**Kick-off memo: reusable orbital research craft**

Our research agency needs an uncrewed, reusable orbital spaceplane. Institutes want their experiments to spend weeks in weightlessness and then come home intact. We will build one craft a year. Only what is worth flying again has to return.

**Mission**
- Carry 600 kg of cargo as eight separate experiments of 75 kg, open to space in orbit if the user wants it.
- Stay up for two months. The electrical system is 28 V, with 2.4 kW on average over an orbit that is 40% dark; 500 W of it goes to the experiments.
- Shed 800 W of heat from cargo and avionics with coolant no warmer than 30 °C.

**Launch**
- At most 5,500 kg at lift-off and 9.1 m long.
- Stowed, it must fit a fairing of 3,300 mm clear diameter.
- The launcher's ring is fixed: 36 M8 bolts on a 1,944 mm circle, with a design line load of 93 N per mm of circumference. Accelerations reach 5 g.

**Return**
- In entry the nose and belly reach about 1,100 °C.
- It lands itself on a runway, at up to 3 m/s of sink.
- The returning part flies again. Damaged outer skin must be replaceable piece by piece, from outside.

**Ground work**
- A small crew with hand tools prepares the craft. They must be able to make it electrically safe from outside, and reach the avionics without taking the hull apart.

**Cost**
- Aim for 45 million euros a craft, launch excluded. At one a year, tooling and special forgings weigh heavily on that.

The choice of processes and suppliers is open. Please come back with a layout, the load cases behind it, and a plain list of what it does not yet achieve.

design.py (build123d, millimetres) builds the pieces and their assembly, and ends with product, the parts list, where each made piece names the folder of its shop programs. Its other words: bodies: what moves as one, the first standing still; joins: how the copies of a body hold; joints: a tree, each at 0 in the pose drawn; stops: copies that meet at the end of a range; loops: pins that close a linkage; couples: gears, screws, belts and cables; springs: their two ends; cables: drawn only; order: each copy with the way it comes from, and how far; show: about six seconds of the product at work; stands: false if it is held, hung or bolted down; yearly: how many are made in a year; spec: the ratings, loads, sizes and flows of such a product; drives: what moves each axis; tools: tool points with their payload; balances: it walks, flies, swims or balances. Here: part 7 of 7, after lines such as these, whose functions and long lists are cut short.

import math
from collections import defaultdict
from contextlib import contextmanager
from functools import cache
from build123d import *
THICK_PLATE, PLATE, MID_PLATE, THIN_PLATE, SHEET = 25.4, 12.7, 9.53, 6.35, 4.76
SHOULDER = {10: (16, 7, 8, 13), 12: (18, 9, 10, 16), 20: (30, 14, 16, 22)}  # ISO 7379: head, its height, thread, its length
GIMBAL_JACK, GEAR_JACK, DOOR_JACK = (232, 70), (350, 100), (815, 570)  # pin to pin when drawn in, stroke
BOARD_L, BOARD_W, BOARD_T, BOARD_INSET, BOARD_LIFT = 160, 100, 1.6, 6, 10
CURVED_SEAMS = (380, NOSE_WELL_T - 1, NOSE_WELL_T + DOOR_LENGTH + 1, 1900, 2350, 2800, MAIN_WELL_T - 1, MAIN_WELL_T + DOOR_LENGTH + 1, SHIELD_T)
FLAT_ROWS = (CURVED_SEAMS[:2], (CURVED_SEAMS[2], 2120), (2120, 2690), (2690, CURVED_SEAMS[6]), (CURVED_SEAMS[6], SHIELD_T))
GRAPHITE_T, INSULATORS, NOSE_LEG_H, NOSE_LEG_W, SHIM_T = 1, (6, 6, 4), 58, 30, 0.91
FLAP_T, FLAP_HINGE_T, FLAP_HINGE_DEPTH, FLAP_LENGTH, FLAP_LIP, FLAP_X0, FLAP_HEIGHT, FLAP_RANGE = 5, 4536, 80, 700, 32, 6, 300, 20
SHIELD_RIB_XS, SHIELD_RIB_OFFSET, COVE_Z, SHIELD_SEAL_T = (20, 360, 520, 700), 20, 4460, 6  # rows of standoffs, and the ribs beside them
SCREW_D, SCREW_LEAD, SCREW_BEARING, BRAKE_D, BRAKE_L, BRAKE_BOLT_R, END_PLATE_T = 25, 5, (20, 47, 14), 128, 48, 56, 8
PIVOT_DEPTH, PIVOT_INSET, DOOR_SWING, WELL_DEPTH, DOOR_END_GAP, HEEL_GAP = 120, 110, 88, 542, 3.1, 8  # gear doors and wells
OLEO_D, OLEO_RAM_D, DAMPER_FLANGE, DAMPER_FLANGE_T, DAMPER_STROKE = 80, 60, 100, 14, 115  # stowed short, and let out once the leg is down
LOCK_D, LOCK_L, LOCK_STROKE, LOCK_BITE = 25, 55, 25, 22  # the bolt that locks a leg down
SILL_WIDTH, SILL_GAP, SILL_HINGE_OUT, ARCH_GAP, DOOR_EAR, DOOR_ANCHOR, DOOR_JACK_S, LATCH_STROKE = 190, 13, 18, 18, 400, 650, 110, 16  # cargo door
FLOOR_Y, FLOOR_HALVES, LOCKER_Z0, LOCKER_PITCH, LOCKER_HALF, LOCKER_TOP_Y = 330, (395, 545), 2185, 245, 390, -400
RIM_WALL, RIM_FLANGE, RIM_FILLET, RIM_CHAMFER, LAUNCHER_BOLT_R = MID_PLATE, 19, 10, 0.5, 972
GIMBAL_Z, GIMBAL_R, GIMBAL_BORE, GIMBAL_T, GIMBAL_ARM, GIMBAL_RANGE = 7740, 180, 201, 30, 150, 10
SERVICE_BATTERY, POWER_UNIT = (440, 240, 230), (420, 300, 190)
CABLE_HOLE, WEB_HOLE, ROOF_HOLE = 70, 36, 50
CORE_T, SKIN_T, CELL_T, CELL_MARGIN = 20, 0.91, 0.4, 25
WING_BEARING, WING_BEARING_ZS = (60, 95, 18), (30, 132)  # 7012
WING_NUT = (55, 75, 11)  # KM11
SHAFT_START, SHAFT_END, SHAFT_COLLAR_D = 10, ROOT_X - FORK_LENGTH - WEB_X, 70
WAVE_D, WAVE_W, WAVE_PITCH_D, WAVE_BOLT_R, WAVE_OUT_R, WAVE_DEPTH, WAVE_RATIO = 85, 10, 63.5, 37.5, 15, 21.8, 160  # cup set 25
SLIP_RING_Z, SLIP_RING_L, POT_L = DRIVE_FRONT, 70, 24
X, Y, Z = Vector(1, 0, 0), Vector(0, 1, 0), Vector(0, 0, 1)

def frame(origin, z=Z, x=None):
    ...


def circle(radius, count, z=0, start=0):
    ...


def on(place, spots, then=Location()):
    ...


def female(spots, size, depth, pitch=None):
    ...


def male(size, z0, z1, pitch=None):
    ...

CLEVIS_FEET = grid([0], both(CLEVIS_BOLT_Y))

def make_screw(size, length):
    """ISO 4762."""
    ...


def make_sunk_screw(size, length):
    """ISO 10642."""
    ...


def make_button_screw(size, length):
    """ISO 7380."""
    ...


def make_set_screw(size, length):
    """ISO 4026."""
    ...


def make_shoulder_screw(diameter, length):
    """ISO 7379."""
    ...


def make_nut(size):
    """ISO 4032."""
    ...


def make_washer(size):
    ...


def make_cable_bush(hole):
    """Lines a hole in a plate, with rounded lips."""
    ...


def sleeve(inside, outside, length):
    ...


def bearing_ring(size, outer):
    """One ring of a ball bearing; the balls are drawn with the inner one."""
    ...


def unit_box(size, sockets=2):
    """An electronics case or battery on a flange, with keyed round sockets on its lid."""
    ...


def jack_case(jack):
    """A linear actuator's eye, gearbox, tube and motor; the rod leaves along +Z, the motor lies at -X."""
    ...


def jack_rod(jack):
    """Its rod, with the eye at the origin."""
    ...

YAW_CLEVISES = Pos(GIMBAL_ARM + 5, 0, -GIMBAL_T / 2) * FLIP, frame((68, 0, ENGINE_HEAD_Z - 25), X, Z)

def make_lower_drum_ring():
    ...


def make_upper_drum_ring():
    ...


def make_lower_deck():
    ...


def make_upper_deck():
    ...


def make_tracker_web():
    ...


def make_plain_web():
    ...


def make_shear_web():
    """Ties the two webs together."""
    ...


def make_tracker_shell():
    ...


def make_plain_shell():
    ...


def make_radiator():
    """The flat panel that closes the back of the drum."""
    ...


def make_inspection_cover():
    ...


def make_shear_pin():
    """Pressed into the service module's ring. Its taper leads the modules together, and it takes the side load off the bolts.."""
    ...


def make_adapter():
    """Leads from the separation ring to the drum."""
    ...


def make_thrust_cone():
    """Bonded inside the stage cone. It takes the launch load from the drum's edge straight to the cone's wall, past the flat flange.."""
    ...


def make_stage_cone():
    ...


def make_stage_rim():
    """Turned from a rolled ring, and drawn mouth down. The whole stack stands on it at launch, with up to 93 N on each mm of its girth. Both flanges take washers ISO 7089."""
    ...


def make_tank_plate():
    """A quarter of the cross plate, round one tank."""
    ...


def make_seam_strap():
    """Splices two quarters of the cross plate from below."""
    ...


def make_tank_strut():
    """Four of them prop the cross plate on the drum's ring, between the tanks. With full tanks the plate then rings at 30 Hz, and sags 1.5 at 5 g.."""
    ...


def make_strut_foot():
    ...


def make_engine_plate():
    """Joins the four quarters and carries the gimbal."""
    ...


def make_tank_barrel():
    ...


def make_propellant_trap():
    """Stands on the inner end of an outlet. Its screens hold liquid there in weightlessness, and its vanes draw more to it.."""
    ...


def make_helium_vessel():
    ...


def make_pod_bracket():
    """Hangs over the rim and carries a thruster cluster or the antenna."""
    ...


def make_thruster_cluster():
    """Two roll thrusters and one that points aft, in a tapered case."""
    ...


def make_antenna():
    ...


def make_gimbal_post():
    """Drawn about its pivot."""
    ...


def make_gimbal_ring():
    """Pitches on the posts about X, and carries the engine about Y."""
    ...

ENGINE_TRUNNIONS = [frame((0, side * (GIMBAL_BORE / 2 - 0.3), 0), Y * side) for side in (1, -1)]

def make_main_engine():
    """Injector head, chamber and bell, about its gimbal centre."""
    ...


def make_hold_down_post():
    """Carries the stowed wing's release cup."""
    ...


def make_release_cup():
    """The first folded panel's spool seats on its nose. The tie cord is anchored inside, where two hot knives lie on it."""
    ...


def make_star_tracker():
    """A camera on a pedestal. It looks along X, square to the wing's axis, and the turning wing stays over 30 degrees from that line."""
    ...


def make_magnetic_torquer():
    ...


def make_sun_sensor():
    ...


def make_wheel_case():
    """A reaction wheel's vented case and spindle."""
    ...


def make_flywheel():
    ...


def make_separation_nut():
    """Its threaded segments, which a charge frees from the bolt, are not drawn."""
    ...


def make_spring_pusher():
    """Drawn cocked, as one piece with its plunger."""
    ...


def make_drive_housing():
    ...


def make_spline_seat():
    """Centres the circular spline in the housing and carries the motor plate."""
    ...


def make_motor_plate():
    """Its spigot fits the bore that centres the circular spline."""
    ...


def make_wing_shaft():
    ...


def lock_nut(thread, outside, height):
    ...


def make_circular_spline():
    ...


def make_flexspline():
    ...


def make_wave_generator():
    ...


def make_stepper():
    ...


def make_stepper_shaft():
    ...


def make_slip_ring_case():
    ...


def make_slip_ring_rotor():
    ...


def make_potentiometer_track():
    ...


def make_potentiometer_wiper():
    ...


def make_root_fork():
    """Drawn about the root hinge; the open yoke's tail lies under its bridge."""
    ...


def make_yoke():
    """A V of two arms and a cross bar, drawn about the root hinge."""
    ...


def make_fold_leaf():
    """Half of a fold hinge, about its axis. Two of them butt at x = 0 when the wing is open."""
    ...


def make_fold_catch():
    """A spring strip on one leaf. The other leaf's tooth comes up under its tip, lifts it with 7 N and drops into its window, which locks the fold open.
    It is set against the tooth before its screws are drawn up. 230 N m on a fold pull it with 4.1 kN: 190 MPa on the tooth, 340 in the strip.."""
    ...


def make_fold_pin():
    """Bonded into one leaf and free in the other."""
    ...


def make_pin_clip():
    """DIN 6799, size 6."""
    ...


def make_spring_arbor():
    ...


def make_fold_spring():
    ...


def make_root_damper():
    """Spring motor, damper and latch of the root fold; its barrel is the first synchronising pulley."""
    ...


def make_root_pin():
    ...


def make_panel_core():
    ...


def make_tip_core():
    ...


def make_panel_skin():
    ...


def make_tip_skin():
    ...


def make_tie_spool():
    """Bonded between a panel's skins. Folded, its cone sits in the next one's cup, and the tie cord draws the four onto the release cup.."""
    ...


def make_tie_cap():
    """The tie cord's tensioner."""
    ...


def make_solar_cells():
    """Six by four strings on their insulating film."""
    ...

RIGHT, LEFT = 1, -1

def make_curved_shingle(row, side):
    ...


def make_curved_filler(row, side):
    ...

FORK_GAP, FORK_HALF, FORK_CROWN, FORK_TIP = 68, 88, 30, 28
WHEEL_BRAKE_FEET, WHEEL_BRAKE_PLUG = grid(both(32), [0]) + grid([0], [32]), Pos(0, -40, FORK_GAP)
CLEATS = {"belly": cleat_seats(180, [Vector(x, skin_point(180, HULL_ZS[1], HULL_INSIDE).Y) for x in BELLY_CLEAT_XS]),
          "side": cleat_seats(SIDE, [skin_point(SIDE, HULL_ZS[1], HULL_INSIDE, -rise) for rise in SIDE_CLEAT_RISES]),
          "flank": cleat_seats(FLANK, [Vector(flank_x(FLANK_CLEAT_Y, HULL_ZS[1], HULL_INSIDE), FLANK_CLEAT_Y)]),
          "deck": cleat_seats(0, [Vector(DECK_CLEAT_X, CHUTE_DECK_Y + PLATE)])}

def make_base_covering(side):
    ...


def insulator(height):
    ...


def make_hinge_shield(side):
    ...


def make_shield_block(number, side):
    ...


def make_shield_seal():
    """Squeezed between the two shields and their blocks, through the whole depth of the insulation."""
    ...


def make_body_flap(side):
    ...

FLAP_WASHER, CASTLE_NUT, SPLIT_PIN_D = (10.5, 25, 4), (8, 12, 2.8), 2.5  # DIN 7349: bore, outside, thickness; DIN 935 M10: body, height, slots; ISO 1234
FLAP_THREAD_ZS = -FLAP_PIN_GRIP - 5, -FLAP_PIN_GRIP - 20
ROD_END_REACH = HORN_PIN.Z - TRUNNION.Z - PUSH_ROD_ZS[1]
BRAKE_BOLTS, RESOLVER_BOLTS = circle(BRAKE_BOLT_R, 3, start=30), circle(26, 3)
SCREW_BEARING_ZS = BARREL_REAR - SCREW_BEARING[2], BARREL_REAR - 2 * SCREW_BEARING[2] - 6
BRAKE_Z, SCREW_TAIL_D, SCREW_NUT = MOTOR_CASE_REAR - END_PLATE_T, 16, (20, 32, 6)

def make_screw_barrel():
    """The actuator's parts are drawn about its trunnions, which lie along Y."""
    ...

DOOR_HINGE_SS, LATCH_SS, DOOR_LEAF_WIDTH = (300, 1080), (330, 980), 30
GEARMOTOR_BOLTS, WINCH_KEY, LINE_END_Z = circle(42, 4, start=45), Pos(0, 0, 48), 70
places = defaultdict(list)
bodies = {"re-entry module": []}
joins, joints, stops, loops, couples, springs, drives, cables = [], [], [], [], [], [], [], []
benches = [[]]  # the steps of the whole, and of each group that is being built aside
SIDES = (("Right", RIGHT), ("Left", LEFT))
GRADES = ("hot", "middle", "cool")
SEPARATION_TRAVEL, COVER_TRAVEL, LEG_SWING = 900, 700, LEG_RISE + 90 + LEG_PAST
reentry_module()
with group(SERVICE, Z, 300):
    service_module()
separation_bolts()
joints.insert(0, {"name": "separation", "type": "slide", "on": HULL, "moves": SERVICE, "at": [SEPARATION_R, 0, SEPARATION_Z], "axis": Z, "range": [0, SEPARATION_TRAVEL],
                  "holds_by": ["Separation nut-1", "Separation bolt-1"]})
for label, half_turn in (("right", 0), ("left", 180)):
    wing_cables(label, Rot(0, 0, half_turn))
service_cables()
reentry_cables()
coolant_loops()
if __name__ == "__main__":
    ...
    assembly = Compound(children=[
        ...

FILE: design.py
        *[at * make_curved_shingle(2, LEFT) for at in places["Left shingle 3"]],  # Left shingle 3
        *[at * make_curved_filler(2, LEFT) for at in places["Left filler 3"]],  # Left filler 3
        *[at * make_curved_shingle(3, LEFT) for at in places["Left shingle 4"]],  # Left shingle 4
        *[at * make_curved_filler(3, LEFT) for at in places["Left filler 4"]],  # Left filler 4
        *[at * make_curved_shingle(4, LEFT) for at in places["Left shingle 5"]],  # Left shingle 5
        *[at * make_curved_filler(4, LEFT) for at in places["Left filler 5"]],  # Left filler 5
        *[at * make_curved_shingle(5, LEFT) for at in places["Left shingle 6"]],  # Left shingle 6
        *[at * make_curved_filler(5, LEFT) for at in places["Left filler 6"]],  # Left filler 6
        *[at * make_curved_shingle(6, LEFT) for at in places["Left shingle 7"]],  # Left shingle 7
        *[at * make_curved_filler(6, LEFT) for at in places["Left filler 7"]],  # Left filler 7
        *[at * make_curved_shingle(7, LEFT) for at in places["Left shingle 8"]],  # Left shingle 8
        *[at * make_curved_filler(7, LEFT) for at in places["Left filler 8"]],  # Left filler 8
        *[at * make_shield_block(0, LEFT) for at in places["Left shield block 1"]],  # Left shield block 1
        *[at * make_shield_block(1, LEFT) for at in places["Left shield block 2"]],  # Left shield block 2
        *[at * make_shield_block(2, LEFT) for at in places["Left shield block 3"]],  # Left shield block 3
        *[at * make_shield_block(3, LEFT) for at in places["Left shield block 4"]],  # Left shield block 4
        *[at * make_shield_seal() for at in places["Shield seal"]],  # Shield seal
        *[at * make_hinge_shield(LEFT) for at in places["Left hinge shield"]],  # Left hinge shield
        *[at * make_base_covering(LEFT) for at in places["Left base covering"]],  # Left base covering
        *[at * make_body_flap(LEFT) for at in places["Left flap"]],  # Left flap
        *[at * make_lower_deck() for at in places["Lower deck"]],  # Lower deck
        *[at * make_lower_drum_ring() for at in places["Lower drum ring"]],  # Lower drum ring
        *[at * unit_box(SERVICE_BATTERY) for at in places["Service battery"]],  # Service battery
        *[at * make_shear_web() for at in places["Shear web"]],  # Shear web
        *[at * unit_box(POWER_UNIT, 11) for at in places["Power unit"]],  # Power unit
        *[at * make_wheel_case() for at in places["Reaction wheel case"]],  # Reaction wheel case
        *[at * make_flywheel() for at in places["Reaction wheel rotor"]],  # Reaction wheel rotor
        *[at * make_tracker_web() for at in places["Tracker web"]],  # Tracker web
        *[at * make_cable_bush(WEB_HOLE) for at in places["Cable bush 36"]],  # Cable bush 36
        *[at * make_wing_shaft() for at in places["Wing shaft"]],  # Wing shaft
        *[at * make_root_fork() for at in places["Root fork"]],  # Root fork
        *[at * make_slip_ring_case() for at in places["Slip ring case"]],  # Slip ring case
        *[at * make_slip_ring_rotor() for at in places["Slip ring rotor"]],  # Slip ring rotor
        *[at * make_potentiometer_track() for at in places["Potentiometer track"]],  # Potentiometer track
        *[at * make_potentiometer_wiper() for at in places["Potentiometer wiper"]],  # Potentiometer wiper
        *[at * bearing_ring(WING_BEARING, True) for at in places["Wing bearing outer ring"]],  # Wing bearing outer ring
        *[at * bearing_ring(WING_BEARING, False) for at in places["Wing bearing inner ring"]],  # Wing bearing inner ring
        *[at * make_drive_housing() for at in places["Drive housing"]],  # Drive housing
        *[at * lock_nut(*WING_NUT) for at in places["Wing lock nut"]],  # Wing lock nut
        *[at * make_spline_seat() for at in places["Spline seat"]],  # Spline seat
        *[at * make_circular_spline() for at in places["Circular spline"]],  # Circular spline
        *[at * make_flexspline() for at in places["Flexspline"]],  # Flexspline
        *[at * make_motor_plate() for at in places["Motor plate"]],  # Motor plate
        *[at * make_stepper() for at in places["Stepper"]],  # Stepper
        *[at * make_stepper_shaft() for at in places["Stepper shaft"]],  # Stepper shaft
        *[at * make_wave_generator() for at in places["Wave generator"]],  # Wave generator
        *[at * make_hold_down_post() for at in places["Hold-down post"]],  # Hold-down post
        *[at * make_star_tracker() for at in places["Star tracker"]],  # Star tracker
        *[at * make_plain_web() for at in places["Plain web"]],  # Plain web
        *[at * make_upper_deck() for at in places["Upper deck"]],  # Upper deck
        *[at * make_upper_drum_ring() for at in places["Upper drum ring"]],  # Upper drum ring
        *[at * make_tracker_shell() for at in places["Tracker shell"]],  # Tracker shell
        *[at * make_plain_shell() for at in places["Plain shell"]],  # Plain shell
        *[at * make_release_cup() for at in places["Release cup"]],  # Release cup
        *[at * make_radiator() for at in places["Radiator"]],  # Radiator
        *[at * make_magnetic_torquer() for at in places["Magnetic torquer"]],  # Magnetic torquer
        *[at * make_sun_sensor() for at in places["Sun sensor"]],  # Sun sensor
        *[at * make_inspection_cover() for at in places["Inspection cover"]],  # Inspection cover
        *[at * make_adapter() for at in places["Adapter"]],  # Adapter
        *[at * make_shear_pin() for at in places["Shear pin"]],  # Shear pin
        *[at * make_separation_nut() for at in places["Separation nut"]],  # Separation nut
        *[at * make_spring_pusher() for at in places["Spring pusher"]],  # Spring pusher
        *[at * make_helium_vessel() for at in places["Helium vessel"]],  # Helium vessel
        *[at * make_stage_cone() for at in places["Stage cone"]],  # Stage cone
        *[at * make_thrust_cone() for at in places["Thrust cone"]],  # Thrust cone
        *[at * make_strut_foot() for at in places["Strut foot"]],  # Strut foot
        *[at * make_tank_strut() for at in places["Tank strut"]],  # Tank strut
        *[at * make_seam_strap() for at in places["Seam strap"]],  # Seam strap
        *[at * make_tank_plate() for at in places["Tank plate"]],  # Tank plate
        *[at * make_engine_plate() for at in places["Engine plate"]],  # Engine plate
        *[at * make_gimbal_post() for at in places["Gimbal post"]],  # Gimbal post
        *[at * make_gimbal_ring() for at in places["Gimbal ring"]],  # Gimbal ring
        *[at * make_main_engine() for at in places["Main engine"]],  # Main engine
        *[at * jack_case(GIMBAL_JACK) for at in places["Gimbal actuator case"]],  # Gimbal actuator case
        *[at * jack_rod(GIMBAL_JACK) for at in places["Gimbal actuator rod"]],  # Gimbal actuator rod
        *[at * make_tank_barrel() for at in places["Tank barrel"]],  # Tank barrel
        *[at * make_propellant_trap() for at in places["Propellant trap"]],  # Propellant trap
        *[at * make_stage_rim() for at in places["Stage rim"]],  # Stage rim
        *[at * make_pod_bracket() for at in places["Pod bracket"]],  # Pod bracket
        *[at * make_thruster_cluster() for at in places["Thruster cluster"]],  # Thruster cluster
        *[at * make_antenna() for at in places["Antenna"]],  # Antenna
        *[at * make_yoke() for at in places["Yoke"]],  # Yoke
        *[at * make_fold_leaf() for at in places["Fold leaf"]],  # Fold leaf
        *[at * make_panel_skin() for at in places["Panel skin"]],  # Panel skin
        *[at * make_panel_core() for at in places["Panel core"]],  # Panel core
        *[at * make_tie_spool() for at in places["Tie spool"]],  # Tie spool
        *[at * make_solar_cells() for at in places["Solar cells"]],  # Solar cells
        *[at * make_spring_arbor() for at in places["Spring arbor"]],  # Spring arbor
        *[at * make_fold_spring() for at in places["Fold spring"]],  # Fold spring
        *[at * make_fold_pin() for at in places["Fold pin"]],  # Fold pin
        *[at * make_pin_clip() for at in places["Pin clip"]],  # Pin clip
        *[at * make_fold_catch() for at in places["Fold catch"]],  # Fold catch
        *[at * make_tip_skin() for at in places["Tip skin"]],  # Tip skin
        *[at * make_tip_core() for at in places["Tip core"]],  # Tip core
        *[at * make_tie_cap() for at in places["Tie cap"]],  # Tie cap
        *[at * make_root_damper() for at in places["Root damper"]],  # Root damper
        *[at * make_root_pin() for at in places["Root pin"]],  # Root pin
        *[at * sleeve(0, 4, CORE_T) for at in places["Cross pin"]],  # Cross pin
        *[at * make_screw(5, 20) for at in places["Screw M5x20"]],  # Screw M5x20
        *[at * make_screw(5, 25) for at in places["Screw M5x25"]],  # Screw M5x25
        *[at * make_screw(5, 12) for at in places["Screw M5x12"]],  # Screw M5x12
        *[at * make_screw(4, 12) for at in places["Screw M4x12"]],  # Screw M4x12
        *[at * insulator(INSULATORS[2]) for at in places["Nut insulator"]],  # Nut insulator
        *[at * make_screw(6, 35) for at in places["Screw M6x35"]],  # Screw M6x35
        *[at * make_nut(6) for at in places["Nut M6"]],  # Nut M6
        *[at * make_screw(6, 25) for at in places["Screw M6x25"]],  # Screw M6x25
        *[at * make_screw(6, 20) for at in places["Screw M6x20"]],  # Screw M6x20
        *[at * make_screw(3, 6) for at in places["Screw M3x6"]],  # Screw M3x6
        *[at * make_screw(8, 25) for at in places["Screw M8x25"]],  # Screw M8x25
        *[at * make_screw(6, 55) for at in places["Screw M6x55"]],  # Screw M6x55
        *[at * make_screw(8, 30) for at in places["Screw M8x30"]],  # Screw M8x30
        *[at * make_shoulder_screw(10, 16) for at in places["Shoulder screw 10x16"]],  # Shoulder screw 10x16
        *[at * make_shoulder_screw(10, 40) for at in places["Shoulder screw 10x40"]],  # Shoulder screw 10x40
        *[at * make_screw(6, 16) for at in places["Screw M6x16"]],  # Screw M6x16
        *[at * make_set_screw(8, 16) for at in places["Set screw M8x16"]],  # Set screw M8x16
        *[at * make_screw(8, 16) for at in places["Screw M8x16"]],  # Screw M8x16
        *[at * make_screw(5, 16) for at in places["Screw M5x16"]],  # Screw M5x16
        *[at * bearing_ring(SCREW_BEARING, True) for at in places["Screw bearing outer ring"]],  # Screw bearing outer ring
        *[at * bearing_ring(SCREW_BEARING, False) for at in places["Screw bearing inner ring"]],  # Screw bearing inner ring
        *[at * lock_nut(*SCREW_NUT) for at in places["Screw lock nut"]],  # Screw lock nut
        *[at * make_set_screw(5, 12) for at in places["Set screw M5x12"]],  # Set screw M5x12
        *[at * make_screw(4, 25) for at in places["Screw M4x25"]],  # Screw M4x25
        *[at * make_screw_barrel() for at in places["Screw barrel"]],  # Screw barrel
        *[at * make_screw(5, 14) for at in places["Screw M5x14"]],  # Screw M5x14
        *[at * make_sunk_screw(5, 20) for at in places["Sunk screw M5x20"]],  # Sunk screw M5x20
        *[at * make_shoulder_screw(12, 60) for at in places["Shoulder screw 12x60"]],  # Shoulder screw 12x60
        *[at * make_nut(10) for at in places["Nut M10"]],  # Nut M10
        *[at * make_screw(3, 30) for at in places["Screw M3x30"]],  # Screw M3x30
        *[at * make_screw(4, 20) for at in places["Screw M4x20"]],  # Screw M4x20
        *[at * make_screw(4, 14) for at in places["Screw M4x14"]],  # Screw M4x14
        *[at * make_screw(4, 10) for at in places["Screw M4x10"]],  # Screw M4x10
        *[at * make_set_screw(4, 8) for at in places["Set screw M4x8"]],  # Set screw M4x8
        *[at * make_shoulder_screw(12, 80) for at in places["Shoulder screw 12x80"]],  # Shoulder screw 12x80
        *[at * make_shoulder_screw(12, 16) for at in places["Shoulder screw 12x16"]],  # Shoulder screw 12x16
        *[at * make_washer(5) for at in places["Washer M5"]],  # Washer M5
        *[at * make_screw(5, 35) for at in places["Screw M5x35"]],  # Screw M5x35
        *[at * make_screw(8, 40) for at in places["Screw M8x40"]],  # Screw M8x40
        *[at * make_screw(10, 35) for at in places["Screw M10x35"]],  # Screw M10x35
        *[at * make_screw(10, 50) for at in places["Screw M10x50"]],  # Screw M10x50
        *[at * make_screw(10, 45) for at in places["Screw M10x45"]],  # Screw M10x45
        *[at * make_button_screw(10, 30) for at in places["Button screw M10x30"]],  # Button screw M10x30
        *[at * make_sunk_screw(6, 20) for at in places["Sunk screw M6x20"]],  # Sunk screw M6x20
        *[at * make_screw(8, 35) for at in places["Screw M8x35"]],  # Screw M8x35
        *[at * make_sunk_screw(10, 35) for at in places["Sunk screw M10x35"]],  # Sunk screw M10x35
        *[at * make_screw(10, 80) for at in places["Screw M10x80"]],  # Screw M10x80
        *[at * make_screw(8, 60) for at in places["Screw M8x60"]],  # Screw M8x60
        *[at * make_screw(8, 45) for at in places["Screw M8x45"]],  # Screw M8x45
        *[at * make_screw(10, 25) for at in places["Screw M10x25"]],  # Screw M10x25
        *[at * make_screw(8, 50) for at in places["Screw M8x50"]],  # Screw M8x50
        *[at * make_washer(8) for at in places["Washer M8"]],  # Washer M8
        *[at * make_nut(8) for at in places["Nut M8"]],  # Nut M8
        *[at * make_shoulder_screw(20, 50) for at in places["Shoulder screw 20x50"]],  # Shoulder screw 20x50
    ])

ALUMINIUM, SHEET_ALUMINIUM, STAINLESS = "aluminium 6061-T6", "aluminium 5052-H32", "stainless steel 304"
TITANIUM = "titanium grade 2"
PIN_STEEL = "alloy steel 42CrMo4"
COMPOSITE = "bakelite"
HOT_CERAMIC = "ceramic SiC"
INSULATION = "foam"
WHITE, BLACK, DARK, PALE = "#e6e4da paint", "#141416 ceramic", "#3d4a52 paint", "#cfd3cf paint"
pieces = {}


def made(material, finish, *names, **more):
    for name in names:
        pieces[name] = {"folder": name.lower().replace(" ", "_").replace("-", "_"), "material": material, "finish": finish, **more}


def bought(what, material, finish, grams, **threads):
    """grams: the pieces of one unit, each with its mass."""
    for name, mass in grams.items():
        pieces[name] = {"bought": what, "material": material, "finish": finish, "grams": mass}
        if key := threads.get(name.lower().replace(" ", "_")):
            pieces[name]["threads"] = key


for kind in places:
    family, _, size = kind.rpartition(" ")
    if standard := {"Screw": "ISO4762", "Sunk screw": "ISO10642", "Button screw": "ISO7380", "Set screw": "ISO4026", "Nut": "ISO4032", "Washer": "ISO7089"}.get(family):
        pieces[kind] = {"bought": f"{standard} {size}"}
    elif family == "Shoulder screw":
        diameter, length = map(int, size.split("x"))
        thread, tail = SHOULDER[diameter][2:]
        pieces[kind] = {"bought": f"shoulder screw ISO 7379 {diameter} x {length}, M{thread}", "material": "alloy steel", "finish": "blackened steel", "threads": male(thread, -length, -length - tail)}

made(ALUMINIUM, "aluminium", "Clevis", "Lower deck", "Upper deck", "Tracker web", "Plain web", "Shear web", "Tank plate", "Engine plate", "Gimbal post", "Gimbal ring",
     "Hold-down post", "Drive housing", "Spline seat", "Motor plate", "Root fork", "Separation ring", "Bridle lug", "Bridle block",
     "Lower drum ring", "Upper drum ring", "Strut foot", "Tank strut", "Seam strap")
made(ALUMINIUM, "#7f949b paint", "Yoke")
made(ALUMINIUM, DARK, "Fold leaf", "Tie spool")
made(SHEET_ALUMINIUM, DARK, "Tracker shell", "Plain shell", "Stage cone")
made(SHEET_ALUMINIUM, "#6f8f9c paint", "Radiator", "Inspection cover")
made(SHEET_ALUMINIUM, PALE, "Adapter", "Pod bracket")
made("aluminium 7075-T6", PALE, "Stage rim")
made(SHEET_ALUMINIUM, "#5f7b84 paint", "Panel skin", "Tip skin")
made(TITANIUM, "bright steel", "Tank dome", "Tank barrel", "Tank ring", "Tank port")
made(TITANIUM, "grey steel", "Wing shaft", threads=male(WING_NUT[0], SHAFT_START, WING_BEARING_ZS[0] - 4, 2))
made(STAINLESS, "stainless steel", "Fold pin")
made("stainless spring steel 301", "stainless steel", "Fold spring")
made("stainless spring steel 301", "stainless steel", "Fold catch", flexible=True)
made("acetal (POM)", "white plastic", "Spring arbor")
made(INSULATION, "#30363a plastic", "Panel core", "Tip core")
made("FR4", "green", "Drive board")
pieces["Pin clip"], pieces["Cross pin"] = {"bought": "DIN6799 6"}, {"bought": "ISO2338 4x20"}
for hole in (CABLE_HOLE, WEB_HOLE, ROOF_HOLE):
    bought(f"flanged cable bush for a {hole} hole", "PA6", "black plastic", {f"Cable bush {hole}": hole / 7})
bought("self-adhesive thermal gap pad 110 x 12 x 12, 5 W/m K, squeezed to 10", "filled silicone", "#8a8f96 plastic", {"Heat pad": 45})
bought("gas fill valve with cap and burst disc 36 bar, weld end 14", "titanium", "bright steel", {"Fill valve": 45})
bought("flanged hydrazine fill and drain valve with long neck and insulated cap", "titanium", WHITE, {"Drain valve": 350})
bought("flanged vent screen, 104 clear, woven mesh 50% open", "nickel alloy", "grey steel", {"Vent screen": 370})
bought("flanged safe and arm connector 28 V, with long neck and insulated plug", "stainless steel", WHITE, {"Arming plug": 300})
bought("EPDM hydrazine bladder 68 l on a perforated standpipe, weld end 28", "titanium", "black rubber", {"Tank bladder": 1900})
bought("surface-tension propellant trap 3 l with screens and vanes, weld end 28", "titanium", "bright steel", {"Propellant trap": 900})
bought("pyrotechnic thruster 28 V, 8 kN, stroke 150", "steel", "stainless steel", {"Cover thruster": 1300})
bought("L1 and S-band patch antenna, for bonding", "ceramic", WHITE, {"Hull antenna": 180})
bought("radar altimeter patch antenna 4.3 GHz, for bonding", "ceramic", WHITE, {"Altimeter antenna": 180})
bought("hexagon standoff M3 x 10, male and female", "brass", "nickel", {"Board spacer": 2}, board_spacer=male(3, 0, -6) + female([Pos(0, 0, BOARD_LIFT)], 3, 7))
bought("triple-junction solar cell strings on polyimide film, 100 V 600 W", "germanium and glass", "#15204a plastic", {"Solar cells": 3000})
bought("lithium-ion battery 28 V 180 Ah in its case, with fuse, cell protection and keyed sockets", "aluminium", "black paint", {"Service battery": 45000})
bought("power conditioning and distribution unit, 100 V in, 28 V 120 A out, with current limiters, release drivers, arming contactor and drive computer", "aluminium", "black paint", {"Power unit": 28000})
bought("reaction wheel 25 N m s, 0.2 N m, brushless motor 28 V 90 W", "aluminium and steel", "aluminium", {"Reaction wheel case": 3500, "Reaction wheel rotor": 4500})
bought("star tracker with 25 degree baffle, on its pedestal, 28 V 8 W", "aluminium", "#9aa3a3 paint", {"Star tracker": 3000})
bought("magnetic torquer 110 A m2, 28 V 4 W", "iron and copper", PALE, {"Magnetic torquer": 4500})
bought("sun sensor", "aluminium", "black paint", {"Sun sensor": 200})
bought("hold-down cup with two thermal knives, 28 V 15 W, M16 stud", "titanium", WHITE, {"Release cup": 900}, release_cup=male(16, 0, -22))
bought("aramid tie cord 4 with tensioning cap, preload 5 kN", "titanium", "grey steel", {"Tie cap": 40})
bought("floating separation nut M12, 28 V, preload 45 kN, with bolt and catcher", "steel", "stainless steel", {"Separation nut": 550, "Separation bolt": 75, "Bolt catcher": 200})
bought("separation spring pusher 600 N, stroke 80", "steel", "stainless steel", {"Spring pusher": 700})
bought("pull-apart connector, 37 keyed contacts, 28 V 60 A", "aluminium", "nickel", {"Umbilical half": 250})
bought("carbon-wrapped helium vessel 90 l, 310 bar, with latch valve 28 V, regulator to 30 bar and a check valve for each tank", "carbon on titanium", "black paint", {"Helium vessel": 24000})
bought("monopropellant attitude thruster cluster, 3 x 220 N, valves 28 V", "nickel alloy", WHITE, {"Thruster cluster": 6000})
bought("S-band patch antenna", "aluminium", WHITE, {"Antenna": 900})
bought("main engine for hydrazine and nitrogen tetroxide, 2.45 kN, with twin-seat valves, 28 V, and fill ports", "nickel alloy", "stainless steel", {"Main engine": 16000},
       main_engine=female(ENGINE_TRUNNIONS, 10, 22) + female(on(YAW_CLEVISES[1], CLEVIS_FEET), 6, 16))
bought("electric linear actuator 28 V 1.8 A, 2000 N, 6 mm/s, stroke 70, self-locking, with stroke sensor", "aluminium and steel", "aluminium", {"Gimbal actuator case": 1300, "Gimbal actuator rod": 400})
bought("strain wave reducer, cup component set 25, 160 to 1, 67 N m, Oldham hub, bore 8", "alloy steel", "bright steel", {"Circular spline": 210, "Flexspline": 84, "Wave generator": 126},
       wave_generator=female([frame((12.5, 0, WAVE_W + 3.5), X)], 4, 8.5))
bought("two-phase stepper motor, NEMA 23 x 56, doubled windings, 1.2 N m, 28 V 2 A", "laminated steel", "black paint", {"Stepper": 680, "Stepper shaft": 25})
bought("angular contact ball bearing 7012, 60 x 95 x 18", "bearing steel", "bright steel", {"Wing bearing outer ring": 190, "Wing bearing inner ring": 220})
bought("bearing lock nut KM11, M55 x 2", "steel", "blackened steel", {"Wing lock nut": 160}, wing_lock_nut=female([Pos(0, 0, WING_NUT[2])], WING_NUT[0], WING_NUT[2], 2))
bought("through-bore slip ring with clamp hub, bore 70, 12 ways, 100 V 10 A", "aluminium and gold", "gold", {"Slip ring case": 700, "Slip ring rotor": 450}, slip_ring_case=female(circle(48, 3, SLIP_RING_L), 3, 8))

bought("twin ring potentiometer with clamp hub, bore 70, 10 k", "aluminium", "black paint", {"Potentiometer track": 120, "Potentiometer wiper": 70})
bought("deployment spring motor 8 N m with damper, end stops and latch", "steel", "aluminium", {"Root damper": 550, "Root pin": 150})
HANDS = [hand for hand, _ in SIDES]
ROWS, FLATS = range(1, len(CURVED_SEAMS)), range(1, len(FLAT_ROWS) + 1)
made(HOT_CERAMIC, BLACK, "Nose cap", "Nose door shingle", *(f"Flat shingle {row}" for row in FLATS), *(f"{hand} shingle {row}" for hand in HANDS for row in ROWS),
     *(f"{hand} {name}" for hand in HANDS for name in ("door shingle", "hinge shield", "flap")))
made(COMPOSITE, "#3a3632 plastic", "Hull tub", "Right hull side", "Left hull side", "Fore hull crown", "Aft hull crown", "Cargo door skin", "Fore bay bulkhead", "Aft bay bulkhead")
made(INSULATION, "#e6e4da plastic", "Fore crown covering", "Aft crown covering", "Cargo door covering", "Crown plug", "Tank cover", "Fore arch land", "Aft arch land",
     *(f"{hand} {name}" for hand in HANDS for name in ("side covering", "base covering", "bridle cover")))
made(INSULATION, "#d9a5a0 plastic", "Outer nose insulation", "Nose door filler", *(f"Flat filler {row}" for row in FLATS), *(f"{hand} filler {row}" for hand in HANDS for row in ROWS),
     *(f"{hand} {name}" for hand in HANDS for name in ("door filler", "cheek mat", *(f"shield block {number + 1}" for number in range(len(SHIELD_RIB_XS))))))
made(INSULATION, "#7fc9c4 plastic", "Inner nose insulation")
made(INSULATION, "#1c1c1e plastic", "Nose seal", "Nose well seal", "Right well seal", "Left well seal", "Heel seal", "Centre seal", "Shield seal", "Rod seal", "Shingle plug")
for grade, colour in zip(GRADES, ("#d9a5a0 plastic", "#e4e4e0 plastic", "#a08a5c plastic")):
    made(INSULATION, colour, *(f"{hand} {name}{grade} mat" for hand in HANDS for name in ("", "door ")))
    made(INSULATION, colour, f"Nose door {grade} mat", folder="nose_door_mat")
made(ALUMINIUM, "aluminium", "Nose bulkhead", "Aft bulkhead", "Nose ring", "Ring bracket", "Nose door panel", "Door rib", "Well side", "Outer well side", "Trunnion bracket", "Leg bracket", "Fore crown strip", "Aft crown strip", "Leg head", "Wheel fork", "Gear block",
     *(f"{well} well {name}" for well in ("Nose", "Main") for name in ("roof", "front wall", "aft wall")), "Left main well front wall", "Winch bracket", "Winch drum", "Screw barrel", "Motor case", "Rotor hub",
     "Bay floor", "Floor beam", "Long bay wall", "Cross bay wall", "Chute deck", "Chute wall", "Fore keel", "Aft keel", "Bulkhead splice", *(f"{name.capitalize()} cleat" for name in CLEATS))
made(ALUMINIUM, WHITE, "Door radiator", "Folding radiator")
made(ALUMINIUM, "aluminium", "Driven radiator arm", "Idle radiator arm", "Radiator bracket")
made(ALUMINIUM, PALE, "Door leaf", *(f"{hand} {name}" for hand in HANDS for name in ("sill", "door rail")))
made(SHEET_ALUMINIUM, "aluminium", "Right door panel", "Left door panel", "Base ring", "Thrust cone")
made("aluminium 3003-H14", "aluminium", "Nose dome")
made(TITANIUM, "grey steel", "Shingle standoff", "Nose standoff", "Flap support", "Push rod")
made(PIN_STEEL, "blackened steel", "Leg shaft", "Wheel axle", "Stop pin", "Shear pin", "Actuator trunnion")
made(PIN_STEEL, "blackened steel", "Flap shaft", threads=male(10, *FLAP_THREAD_ZS))
made(STAINLESS, "stainless steel", "Nose shim", "Brake plate")
made("phosphor bronze", "bronze", "Rod guide")
made(HOT_CERAMIC, BLACK, "Flap bush")  # set in ceramic cement
made("foam", "#2a2a2a plastic", "Right door seal", "Left door seal", "Fore arch seal", "Aft arch seal", "Radiator pad")
made("felt", "#2a2a2a plastic", "Graphite washer")
bought("parallel key DIN6885 A 5 x 5 x 25", "steel C45", "bright steel", {"Rotor key": 5})
bought("parallel key DIN6885 A 5 x 5 x 25, stainless", "stainless steel", "stainless steel", {"Radiator key": 5})
bought("parallel key DIN6885 A 8 x 7 x 32", "steel C45", "bright steel", {"Winch key": 13})
bought("explosive bolt M8, 28 V, 15 kN", "steel", "stainless steel", {"Cover bolt head": 14, "Cover bolt stud": 6}, cover_bolt_stud=male(8, 0, -MID_PLATE))
bought("wrapped plain bush 30 x 34 x 25, dry", "bronze", "bronze", {"Leg bush": 40})
bought("worm gear motor 28 V 1.8 A, 75 N m, 1 rpm, self-locking, with end switches, hollow shaft 25 with clamp hub", "aluminium and steel", "aluminium", {"Leg motor": 2600, "Leg motor hub": 170})
bought("motor-driven lock bolt 25, hardened, 28 V 0.5 A, 400 N, 8 mm/s, stroke 25, self-locking, with end switches", "steel", "black paint", {"Leg lock case": 700, "Leg lock bolt": 205})
bought("countersunk screw M5 x 16 to ISO 10642, nickel superalloy for 1100 C, with locking thread", "nickel alloy", "grey steel", {"Shingle screw": 3}, shingle_screw=male(5, -3.1, -16))
bought("heavy washer DIN 7349, 10.5 x 25 x 4, nickel superalloy", "nickel alloy", "grey steel", {"Flap washer": 13})
bought("castle nut DIN 935 M10, nickel superalloy", "nickel alloy", "grey steel", {"Castle nut": 12}, castle_nut=female([Pos(0, 0, CASTLE_NUT[0])], 10, CASTLE_NUT[0]))
bought("split pin ISO1234 2.5 x 25, nickel alloy", "nickel alloy", "grey steel", {"Split pin": 1})
bought("ground zirconia insulator 18 x 6", "ceramic", "white plastic", {"Lug insulator": 5})
bought("ground zirconia insulator 18 x 4", "ceramic", "white plastic", {"Nut insulator": 3.5})
bought("disc spring stack, 3 x DIN 2093 A 12.5, 660 N, nickel superalloy NiCr20Co18Ti for 700 C", "nickel alloy", "grey steel", {"Disc springs": 1.5})
bought("wrapped plain bush 20 x 23 x 15, dry", "bronze", "bronze", {"Trunnion bush": 11})
bought("spherical plain bearing 15 x 25 x 16, preloaded, dry", "nickel alloy", "bright steel", {"Hinge race": 12, "Hinge ball": 20})
bought("rod end M16, male, bore 15, 23 kN, nickel superalloy 718 for 650 C, dry", "nickel alloy", "bright steel", {"Rod end": 230}, rod_end=male(16, -ROD_END_REACH, -ROD_END_REACH - 26))
bought("ball screw and nut 25 x 5, thread 190 long, 16.9 kN dynamic", "bearing steel", "bright steel", {"Ball screw": 1050, "Ball nut": 330},
       ball_screw=male(SCREW_BEARING[0], SCREW_BEARING_ZS[1] - 11, SCREW_BEARING_ZS[1], 1))
bought("angular contact ball bearing 7204, 20 x 47 x 14", "bearing steel", "bright steel", {"Screw bearing outer ring": 55, "Screw bearing inner ring": 55})
bought("bearing lock nut KM4, M20 x 1", "steel", "blackened steel", {"Screw lock nut": 25}, screw_lock_nut=female([Pos(0, 0, SCREW_NUT[2])], SCREW_NUT[0], SCREW_NUT[2], 1))
bought("frameless torque motor 115 x 50, bore 72, 8.2 N m, 28 V 24 A", "laminated steel and copper", "copper", {"Flap stator": 1470, "Flap rotor": 680})
bought("spring-applied brake 16 N m, 28 V 30 W, clamp hub bore 16", "steel", "zinc steel", {"Brake body": 2340, "Brake disc": 255}, brake_body=female(on(Pos(0, 0, BRAKE_L), RESOLVER_BOLTS), 4, 10))
bought("hollow-shaft resolver, clamp hub bore 16", "steel and copper", "black paint", {"Resolver stator": 210, "Resolver rotor": 50})
bought("electric linear actuator 28 V 1.8 A, 6000 N, 2.5 mm/s, stroke 100, self-locking, with end switches", "aluminium and steel", "aluminium", {"Gear actuator case": 1550, "Gear actuator rod": 700})
bought("electric linear actuator 28 V 1.8 A, 6000 N, 2.5 mm/s, stroke 570, self-locking, with end switches", "aluminium and steel", "aluminium", {"Door actuator case": 2200, "Door actuator rod": 1600})
bought("planetary gear motor 28 V 0.6 A, 30 N m, 1 rpm, with its own driver, brake and end switches", "steel", "black paint", {"Radiator motor": 1400, "Radiator shaft": 130})
bought("motor-driven bolt latch 28 V 0.5 A, 400 N, stroke 16, with end switches", "steel", "black paint", {"Latch case": 520, "Latch bolt": 35})
bought("oil and gas landing damper 40 kN, stroke 115, splined piston, end stops, held short by a latch that 28 V releases", "steel", "chrome", {"Damper cylinder": 4600, "Damper piston": 2800})
bought("aircraft wheel with tyre 13 x 5.0-4, 14 ply, 13.8 kN standing, roller bearings, bore 25, and electric brake 290 N m, 28 V 2 A", "aluminium and rubber", "black rubber", {"Wheel": 6000, "Wheel brake": 1500},
       wheel_brake=female(on(Pos(0, 0, FORK_GAP), WHEEL_BRAKE_FEET), 8, 18))
bought("brushless planetary gear motor 28 V 22 A, 60 N m, 80 rpm, with brake and encoder", "steel", "black paint", {"Winch motor": 6500, "Winch shaft": 480}, winch_motor=female(GEARMOTOR_BOLTS, 6, 14))
bought("hydrazine thruster 400 N with nozzle canted 20 degrees and twin-seat valve, 28 V", "nickel alloy", "grey steel", {"Entry thruster": 3800})
bought("steerable parafoil 27 x 10 m with lines and four bridles of 100 kN, in a deployment bag with two extraction eyes, on a tray with release cutters 28 V", "nylon and aramid", "#d9722b plastic", {"Parafoil pack": 150000})
bought("drogue parachute with riser, extraction line of 100 kN, mortar and riser cutter 28 V, packed in its tray", "nylon and aluminium", "#d9722b plastic", {"Drogue pack": 22000})
bought("lithium-ion battery 28 V 120 Ah in its case, with fuse, cell protection and keyed sockets", "aluminium", "black paint", {"Entry battery": 30000})
bought("four-axis servo controller 28 V, 70 A peak an axis, with outputs for motor and wheel brakes, current limiters and main contactor", "aluminium", "gold", {"Servo controller": 12000})
bought("power distribution unit 28 V 100 A, with current limiters, valve, brake and firing drivers and main contactor", "aluminium", "black paint", {"Distribution unit": 12000})
bought("flight computer 28 V 40 W", "aluminium", "black paint", {"Flight computer": 6000})
bought("inertial measurement unit 28 V 15 W", "aluminium", "black paint", {"Inertial unit": 2500})
bought("satellite navigation receiver 28 V 10 W", "aluminium", "gold", {"Navigation receiver": 1600})
bought("S-band radio 28 V 35 W", "aluminium", "gold", {"Radio": 2200})
bought("radar altimeter 28 V 12 W", "aluminium", "black paint", {"Radar altimeter": 1500})
bought("cargo power and data unit, 28 V 600 W, with coolant pump and heat exchanger", "aluminium", "black paint", {"Cargo service unit": 8000})

WINGS, ROOTS, FLAPS, WINCHES = ([f"{hand.lower()} {name}" for hand in HANDS] for name in ("wing", "root", "flap", "winch"))
LATCHES, WHEELS = [f"door latch {k + 1}" for k in range(len(LATCH_SS))], [f"reaction wheel {k + 1}" for k in range(4)]
GEAR_DOORS, LEGS = [f"{hand.lower()} {name} door" for hand in HANDS for name in ("nose", "main")], ["nose leg", "right main leg", "left main leg"]


def move(seconds, *targets):
    return {"move": {joint: value for names, value in targets for joint in names}, "seconds": seconds}


product = {
    "name": "Uncrewed reusable orbital spaceplane",
    "yearly": 1,
    "pieces": pieces, "bodies": bodies, "joins": joins, "joints": joints, "stops": stops, "loops": loops, "couples": couples, "springs": springs, "drives": drives,
    # Supply rails
    #   100 V, 2 x 24 A: the wings' strings, over harness and slip rings to the power unit.
    #   28 V, 120 A, service bus: power unit and two 180 Ah batteries; 60 A of it pass the umbilical.
    #   28 V, 100 A, avionics bus: distribution unit and the two forward 120 Ah batteries.
    #   28 V, 200 A, servo bus: the two aft 120 Ah batteries, to the servo controller.
    # Drives and what reaches them
    #   Wing steppers, 2 x 1.94 A each, as the bridges limit them: bridges 1 and 2 of the board on each web, a lead for each phase; their potentiometers go to its inputs.
    #   Gimbal actuators, 1.8 A: bridge 3 of those boards, with the stroke sensor in the same cable.
    #   Reaction wheels, 3.2 A: own electronics, one cable each from the power unit, as have trackers, sun sensors, torquer, antenna, engine, thruster and helium valves, and the wings' release cups.
    #   Leg motors and door actuators, 1.8 A, leg locks, 0.5 A, and the pair of latches, 1 A: one bridge each on the boards over the wells, with the end switches in the same cable.
    #   Wheel brakes, 2 A, and the dampers' latches, 1 A: the main ones from the servo controller, those of the nose from the distribution unit.
    #   Radiator motor, 0.6 A, with its own driver, brake and end switches: one cable from the distribution unit, over the door's hinge.
    #   Flap motors, 48 A peak, their brakes, 1.1 A, and resolvers: three cables each from the servo controller.
    #   Winch motors, 44 A peak, with brake and encoder: one cable each from the servo controller.
    #   Computers, inertial unit, navigation, radio, altimeter, cargo unit and thruster valves: one cable each from the distribution unit; coaxial cables go on to the antennas.
    #   The distribution unit fires, in turn: separation nuts, the cover's bolts and thrusters, the drogues' mortars, the parafoil bag's release, and last the drogues' riser cutters.
    #   The drogues then hang on their extraction lines alone, lift the bag out and strip it off the parafoil.
    # There is no stop button. Three arming plugs in the base cut the avionics bus, the firing circuits and the servo bus; a fourth, on the drum, cuts the power unit.
    "cables": cables,
    "order": benches[0],
    "balances": True,
    "stands": False,
    "tools": [{"on": "Bay floor-1", "at": [0, 0, LOCKER_Z0 + 2 * LOCKER_PITCH], "payload_kg": 600}],
    "show": [move(0.5, (ROOTS, 85)),
             move(0.6, (ROOTS, 0), (LATCHES, LATCH_STROKE)),
             move(0.6, (["cargo door"], 90), (WINGS[:1], 90), (WINGS[1:], -90), (WHEELS, 360)),
             move(0.6, (["folding radiator"], 180), (WINGS[:1], 180), (WINGS[1:], -180), (WHEELS, 720)),
             move(0.4, (["folding radiator"], 0)),
             move(0.5, (["cargo door"], 0), (["engine pitch"], GIMBAL_RANGE), (WINGS[:1], 90), (WINGS[1:], -90)),
             move(0.4, (LATCHES, 0), (["engine pitch"], 0), (["engine yaw"], -GIMBAL_RANGE)),
             move(0.7, (["separation"], SEPARATION_TRAVEL), (["engine yaw"], 0)),
             move(0.5, (FLAPS[:1], FLAP_RANGE), (FLAPS[1:], -FLAP_RANGE)),
             move(0.6, (FLAPS[:1], -FLAP_RANGE), (FLAPS[1:], FLAP_RANGE), (["parachute cover"], COVER_TRAVEL), (GEAR_DOORS, DOOR_SWING)),
             move(0.7, (FLAPS, 0), (LEGS, LEG_SWING), (WINCHES, 720)),
             move(0.2, ([f"{name} lock" for name in LEGS], LOCK_STROKE)),
             move(0.2, ([f"{name} strut" for name in LEGS], DAMPER_STROKE))],
    "spec": {"grams": 3510000, "volts": 28, "mates": [["Stage rim-1", f"PCD {2 * LAUNCHER_BOLT_R}"]]},  # an estimate: 4,900 kg at launch, less 600 kg of cargo, 740 kg of propellant and 50 kg of hydrazine
}
